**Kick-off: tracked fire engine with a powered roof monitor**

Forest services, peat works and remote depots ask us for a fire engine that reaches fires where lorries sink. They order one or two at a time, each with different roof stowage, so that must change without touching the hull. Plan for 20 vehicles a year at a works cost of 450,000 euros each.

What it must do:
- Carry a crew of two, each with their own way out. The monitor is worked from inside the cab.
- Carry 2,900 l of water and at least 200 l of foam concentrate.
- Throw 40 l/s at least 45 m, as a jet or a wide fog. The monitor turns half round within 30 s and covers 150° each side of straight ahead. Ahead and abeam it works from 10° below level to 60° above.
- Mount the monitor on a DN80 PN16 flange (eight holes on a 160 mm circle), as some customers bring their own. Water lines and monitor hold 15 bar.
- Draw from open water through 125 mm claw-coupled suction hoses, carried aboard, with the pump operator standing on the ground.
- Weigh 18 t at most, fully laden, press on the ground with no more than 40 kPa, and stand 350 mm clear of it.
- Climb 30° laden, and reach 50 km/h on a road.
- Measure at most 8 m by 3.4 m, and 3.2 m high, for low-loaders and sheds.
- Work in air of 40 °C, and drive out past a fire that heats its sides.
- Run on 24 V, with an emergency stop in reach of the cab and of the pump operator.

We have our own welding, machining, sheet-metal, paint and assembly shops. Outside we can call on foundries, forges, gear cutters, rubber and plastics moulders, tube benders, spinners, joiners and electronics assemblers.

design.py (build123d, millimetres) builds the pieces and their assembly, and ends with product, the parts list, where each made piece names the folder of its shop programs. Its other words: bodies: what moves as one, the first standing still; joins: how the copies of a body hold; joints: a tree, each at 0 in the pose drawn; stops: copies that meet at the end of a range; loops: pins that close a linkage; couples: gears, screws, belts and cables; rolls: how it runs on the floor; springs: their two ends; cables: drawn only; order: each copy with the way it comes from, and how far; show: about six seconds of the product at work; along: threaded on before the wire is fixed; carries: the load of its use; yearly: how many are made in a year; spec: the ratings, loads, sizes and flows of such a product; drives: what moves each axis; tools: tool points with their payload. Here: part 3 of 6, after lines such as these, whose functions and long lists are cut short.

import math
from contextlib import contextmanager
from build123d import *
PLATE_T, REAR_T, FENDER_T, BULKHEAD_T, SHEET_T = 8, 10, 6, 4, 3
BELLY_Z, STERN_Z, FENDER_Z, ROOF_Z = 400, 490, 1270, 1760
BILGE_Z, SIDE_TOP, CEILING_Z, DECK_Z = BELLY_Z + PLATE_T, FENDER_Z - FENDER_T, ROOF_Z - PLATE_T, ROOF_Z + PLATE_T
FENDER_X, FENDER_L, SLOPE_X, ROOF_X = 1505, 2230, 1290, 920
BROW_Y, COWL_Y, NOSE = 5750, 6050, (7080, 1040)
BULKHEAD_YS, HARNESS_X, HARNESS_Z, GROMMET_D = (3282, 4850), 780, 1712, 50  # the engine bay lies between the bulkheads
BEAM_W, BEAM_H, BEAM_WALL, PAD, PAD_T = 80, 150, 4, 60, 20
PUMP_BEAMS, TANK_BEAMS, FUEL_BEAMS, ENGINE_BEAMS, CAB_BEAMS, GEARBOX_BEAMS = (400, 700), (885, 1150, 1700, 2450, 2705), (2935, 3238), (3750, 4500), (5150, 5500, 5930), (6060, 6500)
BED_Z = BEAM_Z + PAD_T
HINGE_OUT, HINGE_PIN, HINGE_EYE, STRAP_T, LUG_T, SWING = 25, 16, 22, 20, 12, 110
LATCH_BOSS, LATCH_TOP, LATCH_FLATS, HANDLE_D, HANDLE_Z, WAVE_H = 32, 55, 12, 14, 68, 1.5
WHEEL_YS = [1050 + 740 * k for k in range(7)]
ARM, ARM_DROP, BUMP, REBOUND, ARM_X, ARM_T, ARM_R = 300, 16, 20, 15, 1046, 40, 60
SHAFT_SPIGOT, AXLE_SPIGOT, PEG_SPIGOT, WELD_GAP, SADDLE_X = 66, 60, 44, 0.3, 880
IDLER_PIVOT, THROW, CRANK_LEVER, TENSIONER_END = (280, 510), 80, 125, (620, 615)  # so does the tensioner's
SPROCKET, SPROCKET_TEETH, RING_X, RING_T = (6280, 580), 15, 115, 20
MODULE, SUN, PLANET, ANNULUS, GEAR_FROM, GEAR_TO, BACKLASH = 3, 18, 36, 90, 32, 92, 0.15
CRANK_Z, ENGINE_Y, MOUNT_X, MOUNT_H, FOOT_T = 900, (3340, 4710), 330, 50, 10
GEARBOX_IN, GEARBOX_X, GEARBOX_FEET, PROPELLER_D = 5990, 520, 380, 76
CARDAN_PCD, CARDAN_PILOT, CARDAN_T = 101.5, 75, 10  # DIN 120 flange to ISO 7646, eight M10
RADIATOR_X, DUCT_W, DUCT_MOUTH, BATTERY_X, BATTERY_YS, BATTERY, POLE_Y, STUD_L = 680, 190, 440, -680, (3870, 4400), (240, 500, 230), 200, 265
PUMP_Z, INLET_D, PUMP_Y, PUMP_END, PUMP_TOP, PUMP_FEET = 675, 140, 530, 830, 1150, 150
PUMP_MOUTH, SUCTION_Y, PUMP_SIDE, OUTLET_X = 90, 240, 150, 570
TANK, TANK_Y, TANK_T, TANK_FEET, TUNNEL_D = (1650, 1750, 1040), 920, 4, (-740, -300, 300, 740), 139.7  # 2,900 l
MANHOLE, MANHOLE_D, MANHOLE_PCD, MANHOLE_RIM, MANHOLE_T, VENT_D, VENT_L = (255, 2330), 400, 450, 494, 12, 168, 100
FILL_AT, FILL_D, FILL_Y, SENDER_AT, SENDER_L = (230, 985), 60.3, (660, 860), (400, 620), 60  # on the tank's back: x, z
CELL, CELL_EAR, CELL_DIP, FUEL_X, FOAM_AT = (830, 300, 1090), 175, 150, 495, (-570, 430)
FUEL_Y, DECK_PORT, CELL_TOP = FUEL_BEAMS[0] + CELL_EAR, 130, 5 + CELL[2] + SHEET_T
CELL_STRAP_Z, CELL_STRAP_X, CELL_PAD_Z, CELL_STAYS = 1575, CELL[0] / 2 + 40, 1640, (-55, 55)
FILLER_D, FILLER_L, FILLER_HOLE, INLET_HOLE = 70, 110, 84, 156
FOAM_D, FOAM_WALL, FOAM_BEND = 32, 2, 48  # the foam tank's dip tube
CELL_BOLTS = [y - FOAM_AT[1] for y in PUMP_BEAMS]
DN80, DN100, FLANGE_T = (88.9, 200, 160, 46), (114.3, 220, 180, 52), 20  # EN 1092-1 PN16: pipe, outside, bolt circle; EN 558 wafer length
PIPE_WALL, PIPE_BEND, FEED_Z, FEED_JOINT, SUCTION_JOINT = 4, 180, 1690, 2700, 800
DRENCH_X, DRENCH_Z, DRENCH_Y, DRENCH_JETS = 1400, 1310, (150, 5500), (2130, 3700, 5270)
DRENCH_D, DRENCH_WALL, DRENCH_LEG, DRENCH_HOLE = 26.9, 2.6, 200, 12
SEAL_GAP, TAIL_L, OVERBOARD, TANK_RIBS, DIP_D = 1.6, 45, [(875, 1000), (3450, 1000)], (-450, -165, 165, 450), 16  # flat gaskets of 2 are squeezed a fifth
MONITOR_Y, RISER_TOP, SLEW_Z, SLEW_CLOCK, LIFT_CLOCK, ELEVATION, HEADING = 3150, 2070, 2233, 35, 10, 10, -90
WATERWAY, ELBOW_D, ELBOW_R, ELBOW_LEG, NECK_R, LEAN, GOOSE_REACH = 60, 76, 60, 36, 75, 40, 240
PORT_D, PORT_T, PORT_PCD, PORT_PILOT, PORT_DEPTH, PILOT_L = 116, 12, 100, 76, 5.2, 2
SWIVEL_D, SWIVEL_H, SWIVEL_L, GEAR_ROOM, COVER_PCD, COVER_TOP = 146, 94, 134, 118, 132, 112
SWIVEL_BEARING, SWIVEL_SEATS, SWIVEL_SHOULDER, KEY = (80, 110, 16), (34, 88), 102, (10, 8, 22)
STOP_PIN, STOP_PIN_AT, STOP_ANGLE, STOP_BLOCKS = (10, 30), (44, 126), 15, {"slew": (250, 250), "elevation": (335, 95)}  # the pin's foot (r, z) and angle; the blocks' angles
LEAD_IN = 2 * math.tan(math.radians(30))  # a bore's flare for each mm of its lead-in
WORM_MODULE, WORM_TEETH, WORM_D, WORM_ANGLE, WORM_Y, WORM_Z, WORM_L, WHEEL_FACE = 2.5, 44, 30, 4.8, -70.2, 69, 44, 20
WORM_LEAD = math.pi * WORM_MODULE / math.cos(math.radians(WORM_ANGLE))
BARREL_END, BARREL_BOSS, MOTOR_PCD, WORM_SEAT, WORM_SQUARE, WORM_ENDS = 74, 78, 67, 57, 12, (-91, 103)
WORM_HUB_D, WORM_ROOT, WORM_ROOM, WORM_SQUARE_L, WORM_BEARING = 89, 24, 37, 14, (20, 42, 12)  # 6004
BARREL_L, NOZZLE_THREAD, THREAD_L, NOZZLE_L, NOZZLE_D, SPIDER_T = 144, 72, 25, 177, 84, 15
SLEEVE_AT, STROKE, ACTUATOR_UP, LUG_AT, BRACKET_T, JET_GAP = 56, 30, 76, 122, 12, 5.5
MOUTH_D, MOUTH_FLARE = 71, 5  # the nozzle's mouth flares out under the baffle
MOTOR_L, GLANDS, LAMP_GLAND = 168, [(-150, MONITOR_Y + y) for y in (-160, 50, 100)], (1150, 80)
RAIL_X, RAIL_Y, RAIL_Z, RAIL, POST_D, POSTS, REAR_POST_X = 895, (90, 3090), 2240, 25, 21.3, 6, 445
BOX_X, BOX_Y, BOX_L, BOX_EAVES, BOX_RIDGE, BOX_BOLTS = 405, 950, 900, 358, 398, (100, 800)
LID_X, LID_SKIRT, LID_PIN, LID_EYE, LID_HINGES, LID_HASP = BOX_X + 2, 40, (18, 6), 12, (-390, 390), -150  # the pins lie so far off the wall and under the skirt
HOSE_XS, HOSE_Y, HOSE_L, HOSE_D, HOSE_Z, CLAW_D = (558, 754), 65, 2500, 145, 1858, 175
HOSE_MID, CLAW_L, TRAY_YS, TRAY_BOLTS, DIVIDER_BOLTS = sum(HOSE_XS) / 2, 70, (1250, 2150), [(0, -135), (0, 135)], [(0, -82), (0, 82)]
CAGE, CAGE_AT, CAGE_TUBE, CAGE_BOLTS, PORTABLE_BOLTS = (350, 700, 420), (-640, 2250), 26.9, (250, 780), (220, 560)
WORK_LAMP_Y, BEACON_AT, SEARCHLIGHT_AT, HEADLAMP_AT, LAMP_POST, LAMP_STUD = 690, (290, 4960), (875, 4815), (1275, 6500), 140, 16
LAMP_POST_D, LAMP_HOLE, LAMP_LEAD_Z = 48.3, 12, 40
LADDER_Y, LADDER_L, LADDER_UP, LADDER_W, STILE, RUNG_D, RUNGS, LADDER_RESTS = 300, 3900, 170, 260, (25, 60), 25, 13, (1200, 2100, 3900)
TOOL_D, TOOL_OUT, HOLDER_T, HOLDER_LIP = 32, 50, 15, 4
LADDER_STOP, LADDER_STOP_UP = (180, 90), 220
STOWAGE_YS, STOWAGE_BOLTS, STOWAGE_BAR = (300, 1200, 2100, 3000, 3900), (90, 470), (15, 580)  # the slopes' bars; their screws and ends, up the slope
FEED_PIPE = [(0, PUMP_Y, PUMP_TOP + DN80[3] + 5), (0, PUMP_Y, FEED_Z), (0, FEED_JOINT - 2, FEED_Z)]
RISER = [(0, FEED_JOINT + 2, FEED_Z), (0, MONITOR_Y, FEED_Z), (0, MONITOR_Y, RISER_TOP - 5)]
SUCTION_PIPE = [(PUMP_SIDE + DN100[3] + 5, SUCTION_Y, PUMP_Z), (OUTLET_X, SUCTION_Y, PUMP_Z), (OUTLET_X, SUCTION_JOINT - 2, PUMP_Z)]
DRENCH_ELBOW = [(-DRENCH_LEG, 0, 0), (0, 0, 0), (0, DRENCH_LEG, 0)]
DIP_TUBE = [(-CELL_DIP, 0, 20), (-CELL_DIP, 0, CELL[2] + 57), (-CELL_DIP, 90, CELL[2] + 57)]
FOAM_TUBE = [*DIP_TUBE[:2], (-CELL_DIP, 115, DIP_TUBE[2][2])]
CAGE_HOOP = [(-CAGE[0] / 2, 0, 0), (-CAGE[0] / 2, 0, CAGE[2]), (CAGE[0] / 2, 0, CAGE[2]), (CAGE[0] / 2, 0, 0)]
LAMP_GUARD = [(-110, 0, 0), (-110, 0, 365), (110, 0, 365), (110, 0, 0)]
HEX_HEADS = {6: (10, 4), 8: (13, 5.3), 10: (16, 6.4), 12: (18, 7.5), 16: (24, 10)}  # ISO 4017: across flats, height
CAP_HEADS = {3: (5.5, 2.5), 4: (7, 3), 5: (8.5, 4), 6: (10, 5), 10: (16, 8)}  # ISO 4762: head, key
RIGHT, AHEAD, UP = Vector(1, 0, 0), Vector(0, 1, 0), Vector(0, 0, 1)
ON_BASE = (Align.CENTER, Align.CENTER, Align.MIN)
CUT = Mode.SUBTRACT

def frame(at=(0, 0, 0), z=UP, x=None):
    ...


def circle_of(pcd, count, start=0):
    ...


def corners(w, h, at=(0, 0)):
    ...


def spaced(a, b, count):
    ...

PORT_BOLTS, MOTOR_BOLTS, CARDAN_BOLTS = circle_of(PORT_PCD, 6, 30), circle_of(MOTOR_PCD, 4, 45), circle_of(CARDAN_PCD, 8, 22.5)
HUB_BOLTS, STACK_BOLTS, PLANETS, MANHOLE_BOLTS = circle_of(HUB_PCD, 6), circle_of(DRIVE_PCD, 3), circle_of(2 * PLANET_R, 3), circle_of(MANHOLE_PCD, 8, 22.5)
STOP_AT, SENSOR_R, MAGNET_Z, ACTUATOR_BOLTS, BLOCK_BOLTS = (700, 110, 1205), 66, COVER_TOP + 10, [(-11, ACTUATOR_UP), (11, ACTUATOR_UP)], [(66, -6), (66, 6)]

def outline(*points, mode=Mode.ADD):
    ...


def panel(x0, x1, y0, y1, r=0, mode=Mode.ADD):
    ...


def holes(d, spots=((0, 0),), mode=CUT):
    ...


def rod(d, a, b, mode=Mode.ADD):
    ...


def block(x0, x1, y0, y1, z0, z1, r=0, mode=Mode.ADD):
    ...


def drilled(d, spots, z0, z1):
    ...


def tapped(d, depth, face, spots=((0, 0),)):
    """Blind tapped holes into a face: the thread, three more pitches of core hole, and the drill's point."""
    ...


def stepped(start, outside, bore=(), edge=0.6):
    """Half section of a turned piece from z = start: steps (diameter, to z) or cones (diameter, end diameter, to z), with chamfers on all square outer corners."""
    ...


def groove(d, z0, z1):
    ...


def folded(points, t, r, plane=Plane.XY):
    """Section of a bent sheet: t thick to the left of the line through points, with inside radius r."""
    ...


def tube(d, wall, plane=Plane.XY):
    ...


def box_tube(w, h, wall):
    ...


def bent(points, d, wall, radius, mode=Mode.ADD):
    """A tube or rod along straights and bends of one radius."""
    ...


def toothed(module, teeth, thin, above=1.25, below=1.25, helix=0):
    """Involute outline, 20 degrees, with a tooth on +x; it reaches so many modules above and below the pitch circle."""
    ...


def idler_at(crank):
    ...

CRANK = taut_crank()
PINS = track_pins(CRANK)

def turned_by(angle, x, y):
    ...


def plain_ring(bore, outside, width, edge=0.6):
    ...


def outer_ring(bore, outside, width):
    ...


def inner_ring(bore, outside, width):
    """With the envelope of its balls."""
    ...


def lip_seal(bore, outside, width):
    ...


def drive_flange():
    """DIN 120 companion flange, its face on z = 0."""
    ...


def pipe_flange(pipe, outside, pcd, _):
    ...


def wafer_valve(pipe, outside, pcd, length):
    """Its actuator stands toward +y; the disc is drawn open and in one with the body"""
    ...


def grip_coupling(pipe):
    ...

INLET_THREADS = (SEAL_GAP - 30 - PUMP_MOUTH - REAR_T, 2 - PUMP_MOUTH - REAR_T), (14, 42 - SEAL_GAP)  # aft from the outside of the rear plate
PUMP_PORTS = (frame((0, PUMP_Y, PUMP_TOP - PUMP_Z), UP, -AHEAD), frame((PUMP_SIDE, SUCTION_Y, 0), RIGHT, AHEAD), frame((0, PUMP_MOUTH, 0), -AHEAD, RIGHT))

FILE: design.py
def make_level_sender():
    with BuildPart() as level_sender:
        revolve(stepped(-FOOT_T, [(12, 0), (22, SENDER_L)]), Axis.Z)
        with BuildSketch():
            RegularPolygon(12, 6, major_radius=False)
        extrude(amount=10)
    return level_sender.part


def make_tank_foot():
    with BuildPart() as tank_foot:
        with BuildSketch():
            panel(-50, 50, -30, TANK_Y - TANK_BEAMS[0])
            holes(14)
        extrude(amount=FOOT_T)
    return tank_foot.part


def make_cradle_pad():
    with BuildPart() as cradle_pad:
        with BuildSketch():
            Rectangle(TANK[0] - 100, PAD)
        extrude(amount=PAD_T)
    return cradle_pad.part


def make_manhole_tower():
    with BuildPart() as manhole_tower:
        extrude(tube(MANHOLE_D + 2 * TANK_T, TANK_T), DECK_Z - MANHOLE_T - BED_Z - TANK[2])  # brings the lid out through the deck
    return manhole_tower.part


def make_manhole_ring():
    with BuildPart() as manhole_ring:
        with BuildSketch():
            Circle(MANHOLE_RIM / 2)
            holes(MANHOLE_D)
            holes(8, MANHOLE_BOLTS)
        extrude(amount=MANHOLE_T)
    return manhole_ring.part


def make_manhole_gasket():
    with BuildPart() as manhole_gasket:
        with BuildSketch():
            Circle(MANHOLE_RIM / 2 + 18)  # its skirt laps the deck
            holes(MANHOLE_D)
            holes(9, MANHOLE_BOLTS)
        extrude(amount=2)
    return manhole_gasket.part


def make_manhole_lid():
    with BuildPart() as manhole_lid:
        with BuildSketch():
            Circle(MANHOLE_RIM / 2)
            holes(VENT_D + WELD_GAP)
            holes(9, MANHOLE_BOLTS)
        extrude(amount=TANK_T)
    return manhole_lid.part


def make_vent_pipe():
    with BuildPart() as vent_pipe:
        extrude(tube(VENT_D, 3), VENT_L)  # vent, top filler and overflow: 40 l/s leave over the roof with 0.08 bar in the tank
    return vent_pipe.part


def make_vent_cowl():
    with BuildPart() as vent_cowl:
        revolve(stepped(-35, [(VENT_D + 6, 50), (230, 60, 75)], [(VENT_D, 50), (0, 75)], 0), Axis.Z)
        with PolarLocations(VENT_D / 2, 6):
            Box(40, 72, 50, align=ON_BASE, mode=CUT)
    return vent_cowl.part


def make_cell_shell():
    with BuildPart() as cell_shell:
        extrude(folded([(CELL[0] / 2, SHEET_T - CELL[1] / 2), (CELL[0] / 2, CELL[1] / 2), (-CELL[0] / 2, CELL[1] / 2)], SHEET_T, 6), CELL[2])  # half of a fuel or foam tank's wall
    return cell_shell.part


def make_cell_bottom():
    with BuildPart() as cell_bottom:
        with BuildSketch():
            panel(-CELL[0] / 2 - 6, CELL[0] / 2 + 6, -CELL[1] / 2 - 6, CELL_EAR + 20, 8)
            holes(14, [(-x, CELL_EAR) for x in CELL_BOLTS])
        extrude(amount=5)
    return cell_bottom.part


def cell_top_blank(dip_d):
    RectangleRounded(CELL[0] + 12, CELL[1] + 12, 8)
    holes(50)
    holes(dip_d + WELD_GAP, [(-CELL_DIP, 0)])


def make_cell_top():
    with BuildPart() as cell_top:
        with BuildSketch():
            cell_top_blank(DIP_D)
        extrude(amount=SHEET_T)
    return cell_top.part


def make_foam_cell_top():
    with BuildPart() as foam_cell_top:
        with BuildSketch():
            cell_top_blank(FOAM_D)
        extrude(amount=SHEET_T)
    return foam_cell_top.part


def make_cell_web():
    with BuildPart() as cell_web:
        with BuildSketch():
            Rectangle(CELL[1] - 2 * SHEET_T - 0.2, CELL[2] - 160)  # ties the wide walls together
            holes(180, [(0, z) for z in (-300, 0, 300)])
        extrude(amount=SHEET_T)
    return cell_web.part


def make_cell_strap():
    with BuildPart() as cell_strap:
        side, end, back, wall = CELL[0] / 2 + 4, CELL_STRAP_X + 25, -CELL[1] / 2, BULKHEAD_YS[0] - BULKHEAD_T - PAD_T - FUEL_Y
        extrude(folded([(end, wall), (side, wall), (side, back), (-side, back), (-side, wall), (-end, wall)], SHEET_T, 4), 25, both=True)  # draws a fuel tank's top onto the bulkhead's rubber pad
        for x in (-CELL_STRAP_X, CELL_STRAP_X):
            rod(14, (x, wall, 0), (x, wall - SHEET_T, 0), CUT)
    return cell_strap.part


def make_dip_tube():
    with BuildPart() as dip_tube:
        bent(DIP_TUBE, DIP_D, 1.5, 36)
    return dip_tube.part


def make_foam_dip_tube():
    with BuildPart() as foam_dip_tube:
        bent(FOAM_TUBE, FOAM_D, FOAM_WALL, FOAM_BEND)  # the mixer draws up to 6 % of the pump's flow through it
    return foam_dip_tube.part


def make_filler_neck():
    with BuildPart() as filler_neck:
        revolve(stepped(0, [(68, 18), (60, 40)], [(50, 40)]), Axis.Z)
        groove(57, 18, 22)
    return filler_neck.part


def make_filler_pipe():
    with BuildPart() as filler_pipe:
        revolve(stepped(0, [(FILLER_D, FILLER_L - 22), (60, FILLER_L)], [(62, 4), (60, 22), (57.8, 30), (50, FILLER_L)]), Axis.Z)  # leads a fuel tank's neck and vent out through the roof
        groove(57, FILLER_L - 22, FILLER_L - 18)
    return filler_pipe.part


def make_filler_cap():
    with BuildPart() as filler_cap:
        revolve(stepped(-16, [(76, 8)], [(60, 0), (0, 8)], 1), Axis.Z)
    return filler_cap.part


def make_filler_hatch():
    with BuildPart() as filler_hatch:
        revolve(stepped(-PLATE_T, [(DECK_PORT, 0), (DECK_PORT + 26, 3)]), Axis.Z)
        revolve(stepped(2, [(118, 3)], [(114, 3)], 0), Axis.Z, mode=CUT)
        drilled(8, [(-35, 0), (35, 0)], -3, 3)  # for its key
    return filler_hatch.part


def make_fire_pump():
    with BuildPart() as fire_pump:
        top, foot = PUMP_TOP - PUMP_Z, BED_Z - PUMP_Z
        rod(400, (0, PUMP_Y - 60, 0), (0, PUMP_Y + 60, 0))  # volute
        fillet(fire_pump.edges().filter_by(GeomType.CIRCLE), 40)
        rod(160, (0, PUMP_MOUTH, 0), (0, PUMP_END - 30, 0))  # suction branch and bearing case
        rod(104, (0, PUMP_Y, 150), (0, PUMP_Y, top))
        rod(DN80[1], (0, PUMP_Y, top - 28), (0, PUMP_Y, top))
        rod(126, (0, SUCTION_Y, 0), (PUMP_SIDE, SUCTION_Y, 0))
        rod(DN100[1], (PUMP_SIDE - 28, SUCTION_Y, 0), (PUMP_SIDE, SUCTION_Y, 0))
        rod(84, (-290, PUMP_Y, 310), (290, PUMP_Y, 310))  # manifold
        for x in (-170, 170):
            rod(72, (x, PUMP_Y, 310), (x, PUMP_Y - 100, 310))
            rod(100, (x, PUMP_Y - 100, 310), (x, PUMP_Y - 140, 310))  # capped outlets
            rod(20, (x, PUMP_Y, 310), (x, PUMP_Y, 410))
            rod(100, (x, PUMP_Y, 410), (x, PUMP_Y, 424))  # hand wheels
            rod(44, (1.5 * x, PUMP_Y, 310), (1.5 * x, PUMP_Y, 400))  # drench valves
        x, z = FILL_AT[0], FILL_AT[1] - PUMP_Z
        rod(60, (x, PUMP_Y, z), (x, FILL_Y[0], z))  # tank fill valve
        rod(20, (x, PUMP_Y + 90, z), (x, PUMP_Y + 90, z + 60))
        rod(70, (x, PUMP_Y + 90, z + 60), (x, PUMP_Y + 90, z + 72))
        for y in PUMP_BEAMS:
            block(-PUMP_FEET - 30, PUMP_FEET + 30, y - 30, y + 30, foot, foot + FOOT_T)
            block(-50, 50, y - 20, y + 20, foot, -55)
            drilled(13, [(-PUMP_FEET, y), (PUMP_FEET, y)], foot, foot + FOOT_T)
        rod(350, (0, PUMP_Y - 30, 0), (0, PUMP_Y + 30, 0), CUT)
        rod(120, (0, PUMP_MOUTH, 0), (0, PUMP_Y, 0), CUT)
        rod(INLET_D - 4, (0, PUMP_MOUTH, 0), (0, PUMP_MOUTH + 30, 0), CUT)
        rod(100, (0, SUCTION_Y, 0), (PUMP_SIDE, SUCTION_Y, 0), CUT)
        rod(80, (0, PUMP_Y, 150), (0, PUMP_Y, top), CUT)
        rod(60, (0, PUMP_Y, 0), (0, PUMP_END, 0), CUT)
        for port, size in zip(PUMP_PORTS, (DN80, DN100)):
            with Locations(port):
                drilled(16, circle_of(size[2], 8, 22.5), -28, 0)
    return fire_pump.part


def make_pump_rotor():
    with BuildPart() as pump_rotor:
        drive_flange()
        eye = PUMP_Y - PUMP_END
        revolve(stepped(eye + 18, [(320, eye + 26), (59.9, -80)]), Axis.Z)
        with Locations((0, 0, eye + 4)):
            with PolarLocations(105, 7):
                Box(120, 6, 30, rotation=(0, 0, 50))  # impeller vanes
    return pump_rotor.part


def make_monitor_valve():
    with BuildPart() as monitor_valve:
        wafer_valve(*DN80)
    return monitor_valve.part


def make_tank_valve():
    with BuildPart() as tank_valve:
        wafer_valve(*DN100)
    return tank_valve.part


def make_feed_coupling():
    with BuildPart() as feed_coupling:
        grip_coupling(DN80[0])
    return feed_coupling.part


def make_suction_coupling():
    with BuildPart() as suction_coupling:
        grip_coupling(DN100[0])
    return suction_coupling.part


def make_feed_flange():
    with BuildPart() as feed_flange:
        with BuildSketch():
            pipe_flange(*DN80)
        extrude(amount=FLANGE_T)
    return feed_flange.part


def make_suction_flange():
    with BuildPart() as suction_flange:
        with BuildSketch():
            pipe_flange(*DN100)
        extrude(amount=FLANGE_T)
    return suction_flange.part


def make_flange_gasket():
    with BuildPart() as flange_gasket:
        with BuildSketch():
            pipe_flange(*DN80)
        extrude(amount=2)
    return flange_gasket.part


def make_feed_pipe():
    with BuildPart() as feed_pipe:
        bent(FEED_PIPE, DN80[0], PIPE_WALL, PIPE_BEND)
    return feed_pipe.part


def make_riser():
    with BuildPart() as riser:
        bent(RISER, DN80[0], PIPE_WALL, PIPE_BEND)
    return riser.part


def make_riser_gusset():
    with BuildPart() as riser_gusset:
        with BuildSketch():
            outline((60, 0), (135, 0), (135, 20), (65, 230), (DN80[0] / 2 + 0.1, 230), (DN80[0] / 2 + 0.1, 20))  # leads the jet's thrust into the roof
        extrude(amount=PLATE_T)
    return riser_gusset.part


def make_riser_hanger():
    with BuildPart() as riser_hanger:
        with BuildSketch():
            panel(-60, 60, 0, CEILING_Z - FEED_Z)
            holes(DN80[0] + 0.1)
        extrude(amount=PLATE_T)
    return riser_hanger.part


def make_suction_pipe():
    with BuildPart() as suction_pipe:
        bent(SUCTION_PIPE, DN100[0], PIPE_WALL, PIPE_BEND)
    return suction_pipe.part


def make_inlet_pipe():
    with BuildPart() as inlet_pipe:
        (pump_end, pump_root), (cap_root, cap_end) = INLET_THREADS
        revolve(stepped(pump_end, [(INLET_D - 4, pump_root + 6), (INLET_D, cap_root - 6), (INLET_D - 4, cap_end)], [(120, cap_end)], 1), Axis.Z)
        groove(INLET_D - 8.5, pump_root, pump_root + 6)
        groove(INLET_D - 8.5, cap_root - 6, cap_root)
    return inlet_pipe.part


def make_inlet_gasket():
    with BuildPart() as inlet_gasket:
        extrude(tube(INLET_D - 7, 6.5), 2)  # each end of the inlet pipe seats on one, on the floor of its socket
    return inlet_gasket.part


def make_inlet_cap():
    with BuildPart() as inlet_cap:
        revolve(stepped(0, [(156, 30), (CLAW_D, 70), (CLAW_D - 15, 90, 92), (36, 108)], [(INLET_D - 4, 32), (120, 65), (0, 108)], 2), Axis.Z)
        with PolarLocations(CLAW_D / 2, 4, 45):
            block(-8, 14, -12, 12, 34, 76, 3)
    return inlet_cap.part


def make_drench_pipe():
    with BuildPart() as drench_pipe:
        extrude(tube(DRENCH_D, DRENCH_WALL, Plane.XY.offset(DRENCH_Y[0] + DRENCH_LEG)), DRENCH_Y[1] - DRENCH_Y[0] - DRENCH_LEG)
        for z in DRENCH_JETS:
            rod(DRENCH_HOLE, (-DRENCH_D, 0, z), (DRENCH_D, 0, z), CUT)
    return drench_pipe.part


def make_drench_elbow():
    with BuildPart() as drench_elbow:
        bent(DRENCH_ELBOW, DRENCH_D, DRENCH_WALL, 55)
    return drench_elbow.part


def make_drench_nozzle():
    with BuildPart() as drench_nozzle:
        revolve(stepped(-4, [(DRENCH_HOLE - 0.2, 0), (22, 16), (22, 12, 28)], [(4, 28)]), Axis.Z)
    return drench_nozzle.part


def make_hose_tail():
    with BuildPart() as hose_tail:
        revolve(stepped(0, [(DRENCH_D, 15), (20, TAIL_L)], [(13, TAIL_L)]), Axis.Z)  # for a hose of 19 bore
        groove(18.5, 15, TAIL_L - 7)
    return hose_tail.part


def make_drench_foot():
    with BuildPart() as drench_foot:
        high = DRENCH_Z - FENDER_Z - DRENCH_D / 2
        revolve(stepped(0, [(22, high), (DRENCH_HOLE - 0.2, high + 3)]), Axis.Z)
    return drench_foot.part


def make_drench_plug():
    with BuildPart() as drench_plug:
        with BuildSketch():
            Circle(DRENCH_D / 2)
        extrude(amount=SHEET_T)
    return drench_plug.part


def make_bilge_pump():
    with BuildPart() as bilge_pump:
        block(-25, 110, -25, 25, 0, FOOT_T)
        rod(100, (95, 0, BILGE_Z + 3 - BED_Z), (95, 0, 40))  # it hangs beside its beam, its strainer 3 over the belly
        drilled(13, [(0, 0)], 0, FOOT_T)
    return bilge_pump.part


# ---------------------------------------------------------------- monitor: both swivels share their pieces; z along the flow
WORM_FACES = [frame((s * BARREL_END, WORM_Y, WORM_Z), RIGHT * s, AHEAD) for s in (-1, 1)]
NECK_TURN = NECK_R * math.tan(math.radians(LEAN / 2))
NECK_WAY = Vector(-math.sin(math.radians(LEAN)), 0, math.cos(math.radians(LEAN)))
NECK = [(0, 0, 0), (0, 0, ELBOW_LEG + NECK_TURN), tuple(Vector(0, 0, ELBOW_LEG + NECK_TURN) + NECK_WAY * (NECK_TURN + 4))]
ELBOW_OUT = ELBOW_LEG + ELBOW_R
ELBOW = [(0, 0, 0), (0, 0, ELBOW_OUT), (ELBOW_OUT, 0, ELBOW_OUT)]
GOOSE_SIDE = SWIVEL_L + ELBOW_OUT  # brings the jet back over the slew axis
GOOSE = [*ELBOW[:2], (GOOSE_REACH - ELBOW_R - 4, 0, ELBOW_OUT), (GOOSE_REACH - ELBOW_R - 4, 0, -GOOSE_SIDE), (GOOSE_REACH, 0, -GOOSE_SIDE)]
ELBOW_END = frame(ELBOW[-1], -RIGHT, UP)
HOUSING_BORES = [(PORT_PILOT, PORT_DEPTH), (WATERWAY, 9), (76, 25), (SWIVEL_SHOULDER, SWIVEL_SEATS[0]), (SWIVEL_BEARING[1], SWIVEL_SEATS[0] + SWIVEL_BEARING[2]), (GEAR_ROOM, SWIVEL_H)]
HOUSING_MOUTHS = [(*HOUSING_BORES[2], 3), (*HOUSING_BORES[4], 1)]  # lead-ins of seal bore and bearing seat: diameter, mouth, length
WEEP_D, WEEP_Z = 4, HOUSING_BORES[2][1] + 2.5
COVER_BOLTS = circle_of(COVER_PCD, 4, 45)
STAND_L = SLEW_Z - PORT_T - RISER_TOP - SEAL_GAP - FLANGE_T


def port_flange(at=Location()):
    """An elbow's flange; its pilot squeezes an O-ring in the mating counterbore."""
    with BuildPart(mode=Mode.PRIVATE) as flange:
        revolve(stepped(-PILOT_L, [(PORT_PILOT - 0.1, 0), (PORT_D, PORT_T), (ELBOW_D + 8, PORT_T + 3), (ELBOW_D + 8, ELBOW_D - 2, PORT_T + 8)], [(WATERWAY, PORT_T + 8)], 0), Axis.Z)
        drilled(6.6, PORT_BOLTS, 0, PORT_T)
    add(at * flange.part)

def lead_in(d, mouth, length):
    with Locations((0, 0, mouth - length)):
        Cone(d / 2, (d + LEAD_IN * length) / 2, length, align=ON_BASE, mode=CUT)


def swivel_casting(stock=0):
    """The housing's outside, drafted both ways from the worm's plane; stock lies on the faces to be milled."""
    end, root = BARREL_BOSS - stock / 5, BARREL_BOSS + 4
    with BuildPart() as barrel:
        revolve(stepped(-BARREL_END - stock, [(end, root, -56), (root, 56, -44), (56, 44), (56, root, 56), (root, end, BARREL_END + stock)], edge=0), Axis.Z)
    with BuildPart() as casting:
        revolve(stepped(-stock, [(SWIVEL_D - 2, SWIVEL_D + 1, WORM_Z), (SWIVEL_D + 1, SWIVEL_D - 0.5, SWIVEL_H + stock)], edge=0), Axis.Z)
        add(frame((0, WORM_Y, WORM_Z), RIGHT, -AHEAD) * barrel.part)
    return casting.part


def worm_blank():
    journal, _, wide = WORM_BEARING
    return stepped(WORM_ENDS[0], [(15, -WORM_SEAT - wide), (journal + 0.01, -WORM_SEAT), (WORM_ROOT - 0.5, -WORM_L / 2), (WORM_D + 2 * WORM_MODULE, WORM_L / 2),
                                  (WORM_ROOT - 0.5, WORM_SEAT), (journal + 0.01, WORM_SEAT + wide), (15, WORM_ENDS[1])])


def make_monitor_stand():
    with BuildPart() as monitor_stand:
        revolve(stepped(0, [(112, 25), (126, 65), (126, 100, 80), (100, 82, 90), (82, STAND_L)], [(80, WATERWAY, 70), (WATERWAY, STAND_L)], 1), Axis.Z)
    return monitor_stand.part


def make_stand_flange():
    with BuildPart() as stand_flange:
        revolve(stepped(-PILOT_L, [(PORT_PILOT - 0.1, 0), (PORT_D, PORT_T)], [(WATERWAY, PORT_T)]), Axis.Z)
        drilled(6.6, PORT_BOLTS, 0, PORT_T)
    return stand_flange.part


def make_swivel_housing():
    with BuildPart() as swivel_housing:
        add(swivel_casting())
        revolve(stepped(0, HOUSING_BORES, edge=0), Axis.Z, mode=CUT)
        for mouth in HOUSING_MOUTHS:
            lead_in(*mouth)
        rod(WEEP_D, (0, 0, WEEP_Z), (0, -SWIVEL_D, WEEP_Z), CUT)  # what passes the seal runs out short of the bearing
        drilled(SWIVEL_D + 2, [(0, 0)], SWIVEL_H, SWIVEL_L)
        rod(WORM_ROOM, (-BARREL_END, WORM_Y, WORM_Z), (BARREL_END, WORM_Y, WORM_Z), CUT)
        for face in WORM_FACES:
            with Locations(face):
                drilled(WORM_BEARING[1], [(0, 0)], WORM_SEAT - BARREL_END, 0)
                lead_in(WORM_BEARING[1], 0, 1)
            tapped(5, 10, face, MOTOR_BOLTS)
        tapped(6, 14, Pos(0, 0, SWIVEL_H), COVER_BOLTS)
        tapped(6, 15, frame(z=-UP, x=RIGHT), PORT_BOLTS)
    return swivel_housing.part


def make_swivel_cover():
    with BuildPart() as swivel_cover:
        seat = SWIVEL_SEATS[1] + SWIVEL_BEARING[2]
        revolve(stepped(SWIVEL_SEATS[1], [(GEAR_ROOM - 0.06, SWIVEL_H), (SWIVEL_D, COVER_TOP)], [(SWIVEL_BEARING[1], seat), (SWIVEL_SHOULDER, seat + 2), (86, COVER_TOP)]), Axis.Z)
        drilled(6.6, COVER_BOLTS, SWIVEL_H, COVER_TOP)
        tapped(4, 8, lift(COVER_TOP), [(-SENSOR_R, 0)])
        drilled(6, [turned_by(angle, *spot) for angle in sorted(set(sum(STOP_BLOCKS.values(), ()))) for spot in BLOCK_BOLTS], SWIVEL_H, COVER_TOP)
    return swivel_cover.part


def make_stop_block():
    with BuildPart() as stop_block:
        with BuildSketch():
            flank = [turned_by(STOP_ANGLE, r, -STOP_PIN[0] / 2) for r in (PORT_D / 2 + 2, SWIVEL_D / 2 + 4)]  # the spigot's pin lies flat on it at the end of the range
            outline(*flank, *[(x, -y) for x, y in flank[::-1]])
            holes(6.6, BLOCK_BOLTS)
        extrude(amount=20)
    return stop_block.part


def make_stop_pin():
    with BuildPart() as stop_pin:
        revolve(stepped(0, [STOP_PIN], edge=1), Axis.Z)
    return stop_pin.part


def make_swivel_spigot():
    with BuildPart() as swivel_spigot:
        revolve(stepped(10, [(75.8, 26), (SWIVEL_BEARING[0] - 0.01, SWIVEL_SEATS[1] + SWIVEL_BEARING[2]), (85, COVER_TOP + 5.5), (PORT_D, SWIVEL_L)], [(WATERWAY, SWIVEL_L - PORT_DEPTH), (PORT_PILOT, SWIVEL_L)]), Axis.Z)
        groove(71, 14, 18)  # pressure seal
        groove(77.4, SWIVEL_SEATS[0] - 2.2, SWIVEL_SEATS[0])  # snap ring SW 80
        with BuildSketch(Plane.YZ.offset(SWIVEL_BEARING[0] / 2 - 5)):
            with Locations((0, WORM_Z)):
                SlotOverall(KEY[2], KEY[0], rotation=90)
        extrude(amount=KEY[1], mode=CUT)
        drilled(6, PORT_BOLTS, COVER_TOP + 5.5, SWIVEL_L)
        rod(6.1, (-PORT_D / 2, 0, MAGNET_Z), (3 - PORT_D / 2, 0, MAGNET_Z), CUT)
        rod(STOP_PIN[0], *[(*turned_by(STOP_ANGLE, r, 0), STOP_PIN_AT[1]) for r in (STOP_PIN_AT[0], PORT_D)], CUT)
    return swivel_spigot.part


def make_worm_wheel():
    with BuildPart() as worm_wheel:
        pitch_r = WORM_MODULE * WORM_TEETH / 2 / math.cos(math.radians(WORM_ANGLE))
        twist = math.degrees(WHEEL_FACE * math.tan(math.radians(WORM_ANGLE)) / pitch_r)
        hub = SWIVEL_SEATS[1] - WORM_Z
        revolve(stepped(-hub, [(WORM_HUB_D, -WHEEL_FACE / 2), (96, WHEEL_FACE / 2), (WORM_HUB_D, hub)], [(SWIVEL_BEARING[0] + 0.05, hub)]), Axis.Z)
        block(0, 43.3, -KEY[0] / 2, KEY[0] / 2, -hub, hub, mode=CUT)
        rim = Face(toothed(WORM_MODULE, WORM_TEETH, BACKLASH, 1, helix=WORM_ANGLE).outer_wire(), [Wire.make_circle(46)])
        add(Solid.extrude_linear_with_rotation(Pos(0, 0, -WHEEL_FACE / 2) * Rot(0, 0, -twist / 2) * rim, (0, 0, -WHEEL_FACE / 2), (0, 0, WHEEL_FACE), twist))
    return worm_wheel.part


def make_worm():
    with BuildPart() as worm:
        tip, root, flank = WORM_D / 2 + WORM_MODULE, WORM_ROOT / 2, math.tan(math.radians(20))
        revolve(worm_blank(), Axis.Z)
        half = lambda r: WORM_LEAD / 4 + BACKLASH / 2 + (r - WORM_D / 2) * flank
        with BuildSketch(Plane.XZ, mode=Mode.PRIVATE) as gap:
            outline((root, -half(root)), (tip + 0.5, -half(tip + 0.5)), (tip + 0.5, half(tip + 0.5)), (root, half(root)))
        one_turn = Solid.sweep(gap.sketch.face(), Wire([Edge.make_helix(WORM_LEAD, WORM_LEAD, WORM_D / 2)]), is_frenet=True)
        for k in range(-4, 4):
            add(Pos(0, 0, k * WORM_LEAD) * one_turn, mode=CUT)
        for z in (WORM_ENDS[0], WORM_ENDS[1] - WORM_SQUARE_L):  # squares for the motor and a hand crank
            with PolarLocations(WORM_SQUARE / 2, 4):
                block(0, 4, -8, 8, z, z + WORM_SQUARE_L, mode=CUT)
    return worm.part


def make_worm_cap():
    with BuildPart() as worm_cap:
        revolve(stepped(-4.9, [(41.9, 0), (BARREL_BOSS, 8), (52, 40, 13)], [(36, -3), (26, 4), (16, 13)]), Axis.Z)
        drilled(5.5, MOTOR_BOLTS, 0, 8)
    return worm_cap.part


def make_monitor_neck():
    with BuildPart() as monitor_neck:
        bent(NECK, ELBOW_D, (ELBOW_D - WATERWAY) / 2, NECK_R)
        port_flange()
    return monitor_neck.part


def make_gooseneck():
    with BuildPart() as gooseneck:
        bent(GOOSE, ELBOW_D, (ELBOW_D - WATERWAY) / 2, ELBOW_R)
        port_flange()
    return gooseneck.part


def make_upper_elbow():
    with BuildPart() as upper_elbow:
        bent(ELBOW, ELBOW_D, (ELBOW_D - WATERWAY) / 2, ELBOW_R)
        port_flange()
        port_flange(ELBOW_END)
    return upper_elbow.part


def make_barrel():
    with BuildPart() as barrel:
        revolve(stepped(0, [(PORT_D, 16), (ELBOW_D + 2, BARREL_L), (NOZZLE_THREAD, BARREL_L + THREAD_L)], [(PORT_PILOT, PORT_DEPTH), (WATERWAY, WATERWAY - 2, 80), (WATERWAY - 2, BARREL_L + THREAD_L)]), Axis.Z)
        groove(NOZZLE_THREAD - 3, BARREL_L, BARREL_L + 4)
        drilled(6, PORT_BOLTS, 0, 16)
    return barrel.part


def make_nozzle_body():
    with BuildPart() as nozzle_body:
        revolve(stepped(0, [(92, SLEEVE_AT), (NOZZLE_D - 0.3, NOZZLE_L)], [(NOZZLE_THREAD + 2, 4), (NOZZLE_THREAD, THREAD_L), (NOZZLE_THREAD - 2.2, THREAD_L + SPIDER_T),
                                                                           (WATERWAY, NOZZLE_L - MOUTH_FLARE), (WATERWAY, MOUTH_D, NOZZLE_L)]), Axis.Z)
        groove(NOZZLE_D - 5, 140, 144)
    return nozzle_body.part


def make_baffle_spider():
    with BuildPart() as baffle_spider:
        with BuildSketch():
            Circle(NOZZLE_THREAD / 2 - 1.6)
            holes(WATERWAY - 2)
            Circle(11)
            with PolarLocations(18, 3):
                Rectangle(26, 7)
            holes(11)
        extrude(amount=SPIDER_T)
    return baffle_spider.part


def make_baffle_stem():
    with BuildPart() as baffle_stem:
        length = NOZZLE_L - THREAD_L - SPIDER_T - 20
        Cylinder(10, length, align=ON_BASE)
        for face in (frame(z=-UP), Pos(0, 0, length)):
            tapped(10, 22, face)
    return baffle_stem.part


def make_baffle():
    with BuildPart() as baffle:
        revolve(stepped(-20, [(20, 48, JET_GAP), (72, JET_GAP + 8)], [(10.5, JET_GAP + 8)]), Axis.Z)  # the ring gap of 1,230 mm2 passes 40 l/s at 8 bar
    return baffle.part


def make_pattern_sleeve():
    with BuildPart() as pattern_sleeve:
        revolve(stepped(SLEEVE_AT, [(102, 140), (102, 126, 160), (126, 176), (118, 188)], [(NOZZLE_D, NOZZLE_L + 2), (NOZZLE_D, 115, 188)]), Axis.Z)  # drawn back, its cone opens a fog of 120 degrees
    return pattern_sleeve.part


def make_nozzle_bumper():
    with BuildPart() as nozzle_bumper:
        with BuildSketch():
            Circle(69)
            holes(118)
        extrude(amount=12)
    return nozzle_bumper.part


def make_actuator_bracket():
    with BuildPart() as actuator_bracket:
        with BuildSketch():
            Circle(51)
            panel(-28, 28, 0, ACTUATOR_UP + 22, 12)
            holes(ELBOW_D + 2 + WELD_GAP)
            holes(5.8, ACTUATOR_BOLTS)
        extrude(amount=BRACKET_T)
    return actuator_bracket.part


def make_sleeve_lug():
    with BuildPart() as sleeve_lug:
        with BuildSketch():
            Circle(63)
            panel(-22, 22, 0, ACTUATOR_UP + 16, 12)
            holes(102 + WELD_GAP)
            holes(6.6, [(0, ACTUATOR_UP)])
        extrude(amount=BRACKET_T)
    return sleeve_lug.part


def make_sleeve_actuator():
    with BuildPart() as sleeve_actuator:
        revolve(stepped(0, [(48, 105), (48, 24, 115)], [(0, 28), (12, 115)], 2), Axis.Z)
        rod(40, (38, 0, 4), (38, 0, 90))  # motor
        drilled(5, [(-11, 0), (11, 0)], 0, 10)
    return sleeve_actuator.part


def make_actuator_rod():
    with BuildPart() as actuator_rod:
        revolve(stepped(-100, [(11.9, 0)], [(0, -14), (6, 0)]), Axis.Z)
    return actuator_rod.part


def make_gear_motor():
    with BuildPart() as gear_motor:
        revolve(stepped(-5, [(41.9, 0), (BARREL_BOSS, 8), (56, 66), (52, MOTOR_L - 18), (55, MOTOR_L)], [(36, -3), (24, 24), (0, MOTOR_L)], 1), Axis.Z)
        drilled(5.5, MOTOR_BOLTS, 0, 8)
        rod(16, (0, 0, MOTOR_L), (0, 0, MOTOR_L + 10))  # keyed socket
    return gear_motor.part


def make_gear_motor_output():
    with BuildPart() as gear_motor_output:
        revolve(stepped(3, [(23.9, 24)]), Axis.Z)
        Box(WORM_SQUARE + 0.06, WORM_SQUARE + 0.06, 36, mode=CUT)
    return gear_motor_output.part


def make_swivel_bearing_outer_ring():
    with BuildPart() as swivel_bearing_outer_ring:
        outer_ring(*SWIVEL_BEARING)
    return swivel_bearing_outer_ring.part


def make_swivel_bearing_inner_ring():
    with BuildPart() as swivel_bearing_inner_ring:
        inner_ring(*SWIVEL_BEARING)
    return swivel_bearing_inner_ring.part


def make_worm_bearing_outer_ring():
    with BuildPart() as worm_bearing_outer_ring:
        outer_ring(*WORM_BEARING)
    return worm_bearing_outer_ring.part


def make_worm_bearing_inner_ring():
    with BuildPart() as worm_bearing_inner_ring:
        inner_ring(*WORM_BEARING)
    return worm_bearing_inner_ring.part


def make_worm_seal():
    with BuildPart() as worm_seal:
        lip_seal(15, 26, 7)
    return worm_seal.part


def make_dirt_seal():
    with BuildPart() as dirt_seal:
        revolve(stepped(0, [(100, 92, 2), (105, 5.5)], [(94, 83.2, 2), (83.2, 5.5)]), Axis.Z)
    return dirt_seal.part


def make_wheel_key():
    with BuildPart() as wheel_key:
        with BuildSketch():
            SlotOverall(KEY[2], KEY[0])
        extrude(amount=KEY[1])
    return wheel_key.part


def make_home_sensor():
    with BuildPart() as home_sensor:
        block(-6, 6, -7, 22, 0, 8, 1)  # the stop pin passes over it
        drilled(4.5, [(0, 0)], 0, 4)
        drilled(7.5, [(0, 0)], 4, 8)
    return home_sensor.part


def make_home_magnet():
    with BuildPart() as home_magnet:
        Cylinder(3, 3, align=ON_BASE)
    return home_magnet.part


# ---------------------------------------------------------------- rails, roof box and stowed equipment
def make_rail_post():
    with BuildPart() as rail_post:
        extrude(tube(POST_D, 2.6), RAIL_Z - RAIL - ROOF_Z)
    return rail_post.part


def make_post_socket():
    with BuildPart() as post_socket:
        extrude(tube(30, 4), 40)
    return post_socket.part


def make_side_rail():
    with BuildPart() as side_rail:
        extrude(box_tube(RAIL, RAIL, 2), RAIL_Y[1] - RAIL_Y[0] + 2 * RAIL)
    return side_rail.part


def make_rear_rail():
    with BuildPart() as rear_rail:
        extrude(box_tube(RAIL, RAIL, 2), 2 * RAIL_X - RAIL)
    return rear_rail.part


def make_box_gable():
    with BuildPart() as box_gable:
        with BuildSketch():
            outline((0, 0), (BOX_X, 0), (BOX_X, BOX_EAVES - 6), (0, BOX_RIDGE - 3))
        extrude(amount=SHEET_T)
    return box_gable.part


def make_box_wall():
    with BuildPart() as box_wall:
        extrude(folded([(BOX_X - 50, 0), (BOX_X, 0), (BOX_X, BOX_EAVES - 8)], SHEET_T, 6), BOX_L / 2, both=True)
        for y in BOX_BOLTS:
            rod(9, (BOX_X - 30, 0, y - BOX_L / 2), (BOX_X - 30, SHEET_T, y - BOX_L / 2), CUT)
    return box_wall.part


def make_box_lid():
    with BuildPart() as box_lid:
        hem = BOX_EAVES - LID_SKIRT
        extrude(folded([(-LID_X, hem), (-LID_X, BOX_EAVES), (0, BOX_RIDGE), (LID_X, BOX_EAVES), (LID_X, hem)], SHEET_T, 6), BOX_L / 2 + 20, both=True)
    return box_lid.part


def make_lid_lug():
    with BuildPart() as lid_lug:
        out, under = LID_PIN
        with BuildSketch():
            Circle(LID_EYE)
            outline((-out, under), (-out, -45), (8, -8), (0, under))  # the shut lid's skirt lies on its shoulder
            holes(8.2)
        extrude(amount=LUG_T)
    return lid_lug.part


def make_lid_knuckle():
    with BuildPart() as lid_knuckle:
        out, under = LID_PIN
        skirt = LID_X + SHEET_T - BOX_X - out
        with BuildSketch():
            Circle(LID_EYE)
            outline((0, 0), (skirt, under), (skirt, under + 30), (skirt + 8, under + 30), (11, 4))
            outline(*[turned_by(SWING, x, y) for x, y in ((-8, 0), (-out, -18), (-out, -34), (8, -8))])  # the heel meets the wall, with the lid past its centre
            holes(8.5)
        extrude(amount=STRAP_T)
    return lid_knuckle.part


def make_hose_saddle():
    with BuildPart() as hose_saddle:
        with BuildSketch():
            panel(-175, 175, 0, 65)
            holes(HOSE_D, [(x - HOSE_MID, HOSE_Z - DECK_Z) for x in HOSE_XS])
        extrude(amount=PLATE_T)
    return hose_saddle.part


def make_hose_tray():
    with BuildPart() as hose_tray:
        with BuildSketch():
            RectangleRounded(380, 310, 20)
            holes(9, TRAY_BOLTS)
            holes(8, DIVIDER_BOLTS)
        extrude(amount=PLATE_T)
    return hose_tray.part


def make_suction_hose():
    with BuildPart() as suction_hose:
        extrude(tube(HOSE_D, 10), HOSE_L - 2 * CLAW_L)
    return suction_hose.part


def make_hose_coupling():
    with BuildPart() as hose_coupling:
        revolve(stepped(0, [(152, 35), (CLAW_D, CLAW_L)], [(125, 60), (138, CLAW_L)], 2), Axis.Z)
        with PolarLocations(CLAW_D / 2 - 8, 2, 45):
            block(-6, 6, -18, 18, 65, 90, 2)
    return hose_coupling.part


def make_divider():
    with BuildPart() as divider:
        bent([(-125, -80, 95), (-125, 20, 95), (125, 20, 95), (125, -80, 95)], 92, 6, 70)
        rod(125, (0, 45, 95), (0, 60, 95))
        rod(104, (0, 5, PLATE_T), (0, 5, 165))
        block(-30, 30, -96, 96, 0, PLATE_T)
        drilled(9, DIVIDER_BOLTS, 0, PLATE_T)
    return divider.part


def make_divider_coupling():
    with BuildPart() as divider_coupling:
        revolve(stepped(0, [(96, 15), (120, 45), (100, 40, 58)], edge=2), Axis.Z)
        with PolarLocations(60, 4, 45):
            block(-6, 8, -9, 9, 18, 50, 2)
    return divider_coupling.part


def make_cage_base():
    with BuildPart() as cage_base:
        with BuildSketch():
            RectangleRounded(CAGE[0] + 50, CAGE[1] + 120, 20)
            holes(9, corners(*CAGE_BOLTS))
            holes(8, corners(*PORTABLE_BOLTS))
        extrude(amount=FOOT_T)
    return cage_base.part


def make_cage_hoop():
    with BuildPart() as cage_hoop:
        bent(CAGE_HOOP, CAGE_TUBE, 3, 70)
    return cage_hoop.part


def make_cage_bar():
    with BuildPart() as cage_bar:
        with BuildSketch():
            Rectangle(CAGE[0] - 10, 20)
            holes(CAGE_TUBE + WELD_GAP, [(-CAGE[0] / 2, 0), (CAGE[0] / 2, 0)])
        extrude(amount=20)
    return cage_bar.part


def make_cage_hood():
    with BuildPart() as cage_hood:
        end = (CAGE[1] + CAGE_TUBE) / 2
        extrude(folded([(-end, -70), (-end, 0), (end, 0), (end, -70)], SHEET_T, 6), CAGE[0] / 2 + 15, both=True)
    return cage_hood.part


def make_portable_pump_engine():
    with BuildPart() as portable_pump_engine:
        block(-130, 130, -300, 300, 0, PLATE_T)
        block(-120, 120, -60, 240, PLATE_T, 260, 20)
        for z in spaced(265, 325, 5):
            block(-110, 0, -40, 110, z, z + 6)  # cooling fins
        rod(80, (-55, 35, 250), (-55, 35, 335))
        rod(90, (-75, -220, 290), (-75, -30, 290))  # silencer
        drilled(9, corners(*PORTABLE_BOLTS), 0, PLATE_T)
    return portable_pump_engine.part


def make_portable_pump_casing():
    with BuildPart() as portable_pump_casing:
        revolve(stepped(0, [(110, 30), (210, 110), (90, 170), (125, 205)], edge=6), Axis.Z)
    return portable_pump_casing.part


def make_portable_pump_tank():
    with BuildPart() as portable_pump_tank:
        block(15, 145, -230, 230, 0, 100, 30)
    return portable_pump_tank.part


def lamp_shell(d, high):
    """A lamp that shines along +y, on a hollow M12 stud that takes its lead."""
    with Locations(frame((0, 0.3 * d, high), -AHEAD)):
        Sphere(d / 2, 0, 90, align=ON_BASE)
        Cylinder(d / 2 + 4, 16)
    revolve(stepped(-LAMP_STUD, [(12, 0), (44, 12), (26, high - 0.3 * d)]), Axis.Z)


def lamp_lens(d):
    revolve(stepped(0, [(d - 6, 3), (d - 6, d / 2, 12)], edge=0), Axis.Z)


WORK_LAMP, HEADLAMP = (110, 92), (150, 105)  # diameter, height of its middle


def make_work_lamp():
    with BuildPart() as work_lamp:
        lamp_shell(*WORK_LAMP)
    return work_lamp.part


def make_work_lamp_lens():
    with BuildPart() as work_lamp_lens:
        lamp_lens(WORK_LAMP[0])
    return work_lamp_lens.part


def make_headlamp():
    with BuildPart() as headlamp:
        lamp_shell(*HEADLAMP)
    return headlamp.part


def make_headlamp_lens():
    with BuildPart() as headlamp_lens:
        lamp_lens(HEADLAMP[0])
    return headlamp_lens.part


def make_beacon():
    with BuildPart() as beacon:
        revolve(stepped(-LAMP_STUD, [(12, 0), (60, 100), (186, 120), (180, 165, 220)], edge=0), Axis.Z)
        fillet(beacon.edges().sort_by(Axis.Z)[-1], 30)
    return beacon.part


def make_lamp_post():
    with BuildPart() as lamp_post:
        extrude(tube(LAMP_POST_D, 4), LAMP_POST)
        rod(LAMP_HOLE, (0, -30, LAMP_LEAD_Z), (0, 30, LAMP_LEAD_Z), CUT)  # lead and drain
    return lamp_post.part


def make_lamp_guard():
    with BuildPart() as lamp_guard:
        bent(LAMP_GUARD, HANDLE_D, 0, 50)
    return lamp_guard.part


def make_ladder_stile():
    with BuildPart() as ladder_stile:
        extrude(box_tube(*STILE, 2.5), LADDER_L)
        for z in spaced(150, LADDER_L - 150, RUNGS):
            rod(RUNG_D, (-STILE[0], 0, z), (STILE[0], 0, z), CUT)
    return ladder_stile.part


def make_ladder_rung():
    with BuildPart() as ladder_rung:
        extrude(tube(RUNG_D, 2.5), LADDER_W + STILE[0] + 8)
    return ladder_rung.part


def make_stowage_bar():
    with BuildPart() as stowage_bar:
        with BuildSketch():
            panel(-PAD / 2, PAD / 2, *STOWAGE_BAR, 8)
            holes(8, [(0, LADDER_UP)])  # for a ladder clamp's stud
            holes(9, [(0, up) for up in STOWAGE_BOLTS])
        extrude(amount=PAD_T)
    return stowage_bar.part


def make_ladder_clamp():
    with BuildPart() as ladder_clamp:
        with BuildSketch():
            RectangleRounded(40, LADDER_W + 5, 8)  # a turn button: slackened and turned lengthwise, it lets the ladder pass
            holes(9)
        extrude(amount=PLATE_T)
    return ladder_clamp.part


def make_ladder_stop():
    with BuildPart() as ladder_stop:
        wide, high = LADDER_STOP
        with BuildSketch():
            panel(-wide / 2, wide / 2, 0, high)
            holes(12, [(x, high / 2) for x in (-wide / 3, wide / 3)])
        extrude(amount=BULKHEAD_T)
    return ladder_stop.part


def make_tool_holder():
    with BuildPart() as tool_holder:
        top, sill = TOOL_OUT + 32, TOOL_OUT - TOOL_D / 2 + HOLDER_LIP
        with BuildSketch():
            panel(-30, 28, 0, top)
            chamfer(vertices().group_by(Axis.Y)[-1], 8)
            holes(TOOL_D + 0.4, [(0, TOOL_OUT + 0.2)])
            panel(-TOOL_D / 2 - 0.5, 60, sill, sill + TOOL_D + 1, TOOL_D / 2, CUT)  # open up the slope; the wing screw keeps the tool down behind the lip
        extrude(amount=HOLDER_T)
        rod(8, (0, TOOL_OUT, HOLDER_T / 2), (0, top, HOLDER_T / 2), CUT)
    return tool_holder.part


def make_pike_pole():
    with BuildPart() as pike_pole:
        revolve(stepped(0, [(TOOL_D, 1880), (TOOL_D, 4, 2000)]), Axis.Z)
        bent([(0, 0, 1860), (70, 0, 1860), (80, 0, 1790)], 16, 0, 25)
    return pike_pole.part


def make_crowbar():
    with BuildPart() as crowbar:
        revolve(stepped(0, [(TOOL_D, 1300), (TOOL_D, 4, 1400)]), Axis.Z)
    return crowbar.part


# ---------------------------------------------------------------- standard parts
def make_bolt(d, length):
    flats, high = HEX_HEADS[d]
    with BuildPart() as bolt:
        with BuildSketch():
            RegularPolygon(flats / 2, 6, major_radius=False)
        extrude(amount=high)
        rod(d, (0, 0, -length), (0, 0, 0))
    return bolt.part


def make_screw(d, length):
    head, key = CAP_HEADS[d]
    with BuildPart() as screw:
        revolve(stepped(-length, [(d, 0), (head, d)], edge=0), Axis.Z)
        with BuildSketch(Plane.XY.offset(d)):
            RegularPolygon(key / 2, 6, major_radius=False)
        extrude(amount=-0.55 * d, mode=CUT)
    return screw.part


def make_o_ring(bore, cord):
    with BuildPart() as ring:
        Torus((bore + cord) / 2, cord / 2)
    return ring.part


def circlip(groove_d, outside, t):
    plain_ring(groove_d, outside, t, 0)
    block(0, outside, -groove_d / 16, groove_d / 16, 0, t, mode=CUT)


def make_pin_clip():
    with BuildPart() as pin_clip:
        circlip(15.2, 21, 1)
    return pin_clip.part


def make_arm_clip():
    with BuildPart() as arm_clip:
        circlip(67, 80, 2.5)
    return arm_clip.part


def make_crank_clip():
    with BuildPart() as crank_clip:
        circlip(76.5, 91, 2.5)
    return crank_clip.part


def make_planet_clip():
    with BuildPart() as planet_clip:
        circlip(37.5, 46.3, 1.75)
    return planet_clip.part


def make_spigot_clip():
    with BuildPart() as spigot_clip:
        circlip(77.4, 84.2, 2)
    return spigot_clip.part


def hexagon_nut(d, high, insert=0):
    with BuildSketch() as section:
        RegularPolygon(HEX_HEADS[d][0] / 2, 6, major_radius=False)
        holes(d)
    extrude(section.sketch, high)
    if insert:
        revolve(stepped(high, [(0.94 * HEX_HEADS[d][0], 0.8 * HEX_HEADS[d][0], high + insert)], [(d, high + insert)], 0), Axis.Z)


def make_nut_m16():
    with BuildPart() as nut_m16:
        hexagon_nut(16, 14.8, 4.8)
    return nut_m16.part


def make_nut_m12():
    with BuildPart() as nut_m12:
        hexagon_nut(12, 6)
    return nut_m12.part


def make_nut_m8():
    with BuildPart() as nut_m8:
        hexagon_nut(8, 6.8, 2.4)
    return nut_m8.part


def wings():
    """Head of a DIN 315 nut or DIN 316 screw, M8."""
    Cone(8, 6.4, 10.4, align=ON_BASE)
    with BuildSketch(Plane.XZ) as pair:
        for s in (-1, 1):
            outline(*[(s * x, z) for x, z in ((5, 3), (8, 4), (20, 14), (19, 19), (14, 20.8), (5, 10))])
    extrude(pair.sketch, 1.6, both=True)


def make_wing_nut():
    with BuildPart() as wing_nut:
        wings()
        drilled(8, [(0, 0)], 0, 11)
    return wing_nut.part


def make_wing_screw():
    with BuildPart() as wing_screw:
        wings()
        rod(8, (0, 0, -20), (0, 0, 0))
    return wing_screw.part


def make_stud(length):
    with BuildPart() as stud:
        rod(8, (0, 0, -length), (0, 0, 0))
    return stud.part


def make_peg_washer():
    with BuildPart() as peg_washer:
        plain_ring(13.5, 44, 4, 0)
    return peg_washer.part


def make_latch_washer():
    with BuildPart() as latch_washer:
        plain_ring(8.4, 24, 2, 0)
    return latch_washer.part


def make_wave_washer():
    with BuildPart() as wave_washer:
        plain_ring(17, 30, WAVE_H, 0)  # the room that its waves take, pressed from 3 high
    return wave_washer.part


# ---------------------------------------------------------------- the build: places, bodies, joins and joints, in the order of assembly
PLACES, BODIES, ORDER = {}, {"hull": []}, []
JOINS, JOINTS, STOPS, LOOPS, COUPLES, DRIVES, SPRINGS = [], [], [], [], [], [], []
BENCHES, MOVING, GROUPS, OUT = [ORDER], ["hull"], [], 2000 * UP


def copy(name, at, body=None):
    PLACES.setdefault(name, []).append(at)
    BODIES.setdefault(body or MOVING[-1], []).append(f"{name}-{len(PLACES[name])}")
    return f"{name}-{len(PLACES[name])}"


def step(copies, way, **how):
    """way: the move, or the moves, from its place outward."""
    BENCHES[-1].append({"put": copies, **({"path": way} if isinstance(way, list) else {"from": way.normalized(), "travel": round(way.length)}), **how})


def place_of(name):
    piece, _, number = name.rpartition("-")
    return PLACES[piece][int(number) - 1]


def join(kind, one, *others):
    JOINS.extend([one, other, kind] for other in others)


def put(name, at, way=OUT, body=None, **joins):
    one = copy(name, at, body)
    step([one], way)
    for kind, others in joins.items():
        join(kind, one, *([others] if isinstance(others, str) else others))
    return one


def put_unit(way, *parts):
    """The parts (name, place, body) of a bought unit go in together."""
    copies = [copy(*part) for part in parts]
    step(copies, way)
    return copies


def along(at, distance=300):
    return Plane(at).z_dir * distance


def radial(face, spot):
    return ((face * Pos(*spot)).position - face.position).normalized()


def fasten(name, face, spots=((0, 0),), body=None, spread=0, via=()):
    """Screws round a pipe or shaft come one by one, from spread further out; via is the rest of their way."""
    copies = [copy(name, face * Pos(x, y), body) for x, y in spots]
    drawn = along(face, sum(map(int, name.rpartition("M")[2].split("x"))))
    if spread:
        for one, spot in zip(copies, spots):
            step([one], [drawn, radial(face, spot) * spread, *via])
    else:
        step(copies, [drawn, *via] if via else drawn)


def bolt_cardan(flange, body, via):
    """The bolts come from both sides, between flange and yoke; they hold 2,400 N m by friction."""
    for s in (-1, 1):
        fasten("Bolt M10x25", flange * lift(CARDAN_T), [spot for spot in CARDAN_BOLTS if spot[0] * s > 0], body, via=[RIGHT * (130 * s), *via])


def set_studs(length, foot, spots=((0, 0),)):
    step([copy(f"Stud M8x{length}", foot * Pos(*spot, length)) for spot in spots], along(foot))


def wing_nuts(face, spots=((0, 0),)):
    step([copy("Wing nut M8", face * Pos(*spot)) for spot in spots], along(face, 40))


@contextmanager
def bench(name, way, body=None):
    """What is put inside is built aside, and then brought in as one."""
    GROUPS.append(name)
    title = f"{name} {GROUPS.count(name)}"
    BENCHES.append([])
    MOVING.append(body or MOVING[-1])
    yield
    MOVING.pop()
    steps = BENCHES.pop()
    BENCHES[-1].append({"group": title, "steps": steps})
    step(["@" + title], way)


def joint(name, on, at, axis=None, kind="hinge", **more):
    JOINTS.append({"name": name, "type": kind, "on": on, "moves": name, "at": at.position, "axis": axis or along(at, 1), **more})


def outward(s, x, y, z, toward=AHEAD):
    return frame((s * x, y, z), RIGHT * s, toward)


def across(y):
    """For a plate drawn in x and z, whose front face lies at y."""
    return frame((0, y, 0), -AHEAD, RIGHT)


def raked(a, b):
    """For a plate that runs from a to b (y, z), its thickness to the left of that way."""
    return frame((0, *a), (0, a[1] - b[1], b[0] - a[0]), RIGHT)


def sided(s, at, t=0):
    """A place on the right, or its mirror image: a plate of thickness t is turned over for it."""
    plane, flip = Plane(at), lambda v: Vector(-v.X, v.Y, v.Z)
    return at if s > 0 else frame(flip(plane.origin + plane.z_dir * t), flip(plane.z_dir) * (-1 if t else 1), flip(plane.x_dir))


def lift(z):
    return Pos(0, 0, z)


OVER = Rot(180, 0, 0)
SLOPE = frame((SLOPE_X, 0, FENDER_Z), (CEILING_Z - FENDER_Z, 0, SLOPE_X - ROOF_X), AHEAD)
GLACIS = raked((COWL_Y, FENDER_Z), NOSE)
SCREEN_PLATE = raked((COWL_Y, FENDER_Z), (BROW_Y, CEILING_Z)) * Rot(0, 180, 0)
ARM_WAY = Vector(0, -math.cos(math.radians(ARM_DROP)), -math.sin(math.radians(ARM_DROP)))
CRANK_WAY = Vector(0, *idler_at(CRANK)) - Vector(0, *IDLER_PIVOT)
SPROCKET_TURN = math.degrees(math.atan2(PINS[11][1] - SPROCKET[1], PINS[11][0] - SPROCKET[0]))  # a tooth gap takes this pin of the track
SUN_WAY = AHEAD.rotate(Axis.X, SPROCKET_TURN * (1 + ANNULUS / SUN))
DAMPED = (0, len(WHEEL_YS) - 1)
RADIATOR = Pos(RADIATOR_X, sum(ENGINE_BEAMS) / 2, BED_Z)
CELLS = [Pos(s * FUEL_X, FUEL_Y, BED_Z) * Rot(0, 0, 180) for s in (-1, 1)] + [Pos(*FOAM_AT, BED_Z) * Rot(0, 0, -90)]
BEDS = {"pump": [(s * PUMP_FEET, y) for s in (-1, 1) for y in PUMP_BEAMS], "bilge pumps": [(330, PUMP_BEAMS[1]), (520, ENGINE_BEAMS[0])],
        "tank": [(x, y) for x in TANK_FEET for y in (TANK_BEAMS[0], TANK_BEAMS[-1])],
        "cells": [tuple((at * Pos(-x, CELL_EAR)).position)[:2] for at in CELLS for x in CELL_BOLTS],
        "cell rests": [(s * FUEL_X + x, FUEL_BEAMS[1]) for s in (-1, 1) for x in (-300, 300)] + [(FOAM_AT[0] - 110, y) for y in PUMP_BEAMS],
        "engine": [(s * MOUNT_X, y) for s in (-1, 1) for y in ENGINE_BEAMS], "radiator": [(RADIATOR_X, y) for y in ENGINE_BEAMS],
        "batteries": [(BATTERY_X + 170, y) for y in ENGINE_BEAMS], "gearbox": [(s * GEARBOX_FEET, y) for s in (-1, 1) for y in GEARBOX_BEAMS]}
STAY_Z = BED_Z + CELL_TOP + TANK_Y - TANK_BEAMS[0]
CELL_TIES = {"Tank bulkhead-1": (across(BULKHEAD_YS[0] - BULKHEAD_T), [(s * FUEL_X + x, CELL_STRAP_Z) for s in (-1, 1) for x in (-CELL_STRAP_X, CELL_STRAP_X)]),
             "Rear plate-1": (frame(z=AHEAD, x=RIGHT), [(FOAM_AT[0] + x, -STAY_Z) for x in CELL_STAYS])}  # where the fuel and foam tanks' tops are held
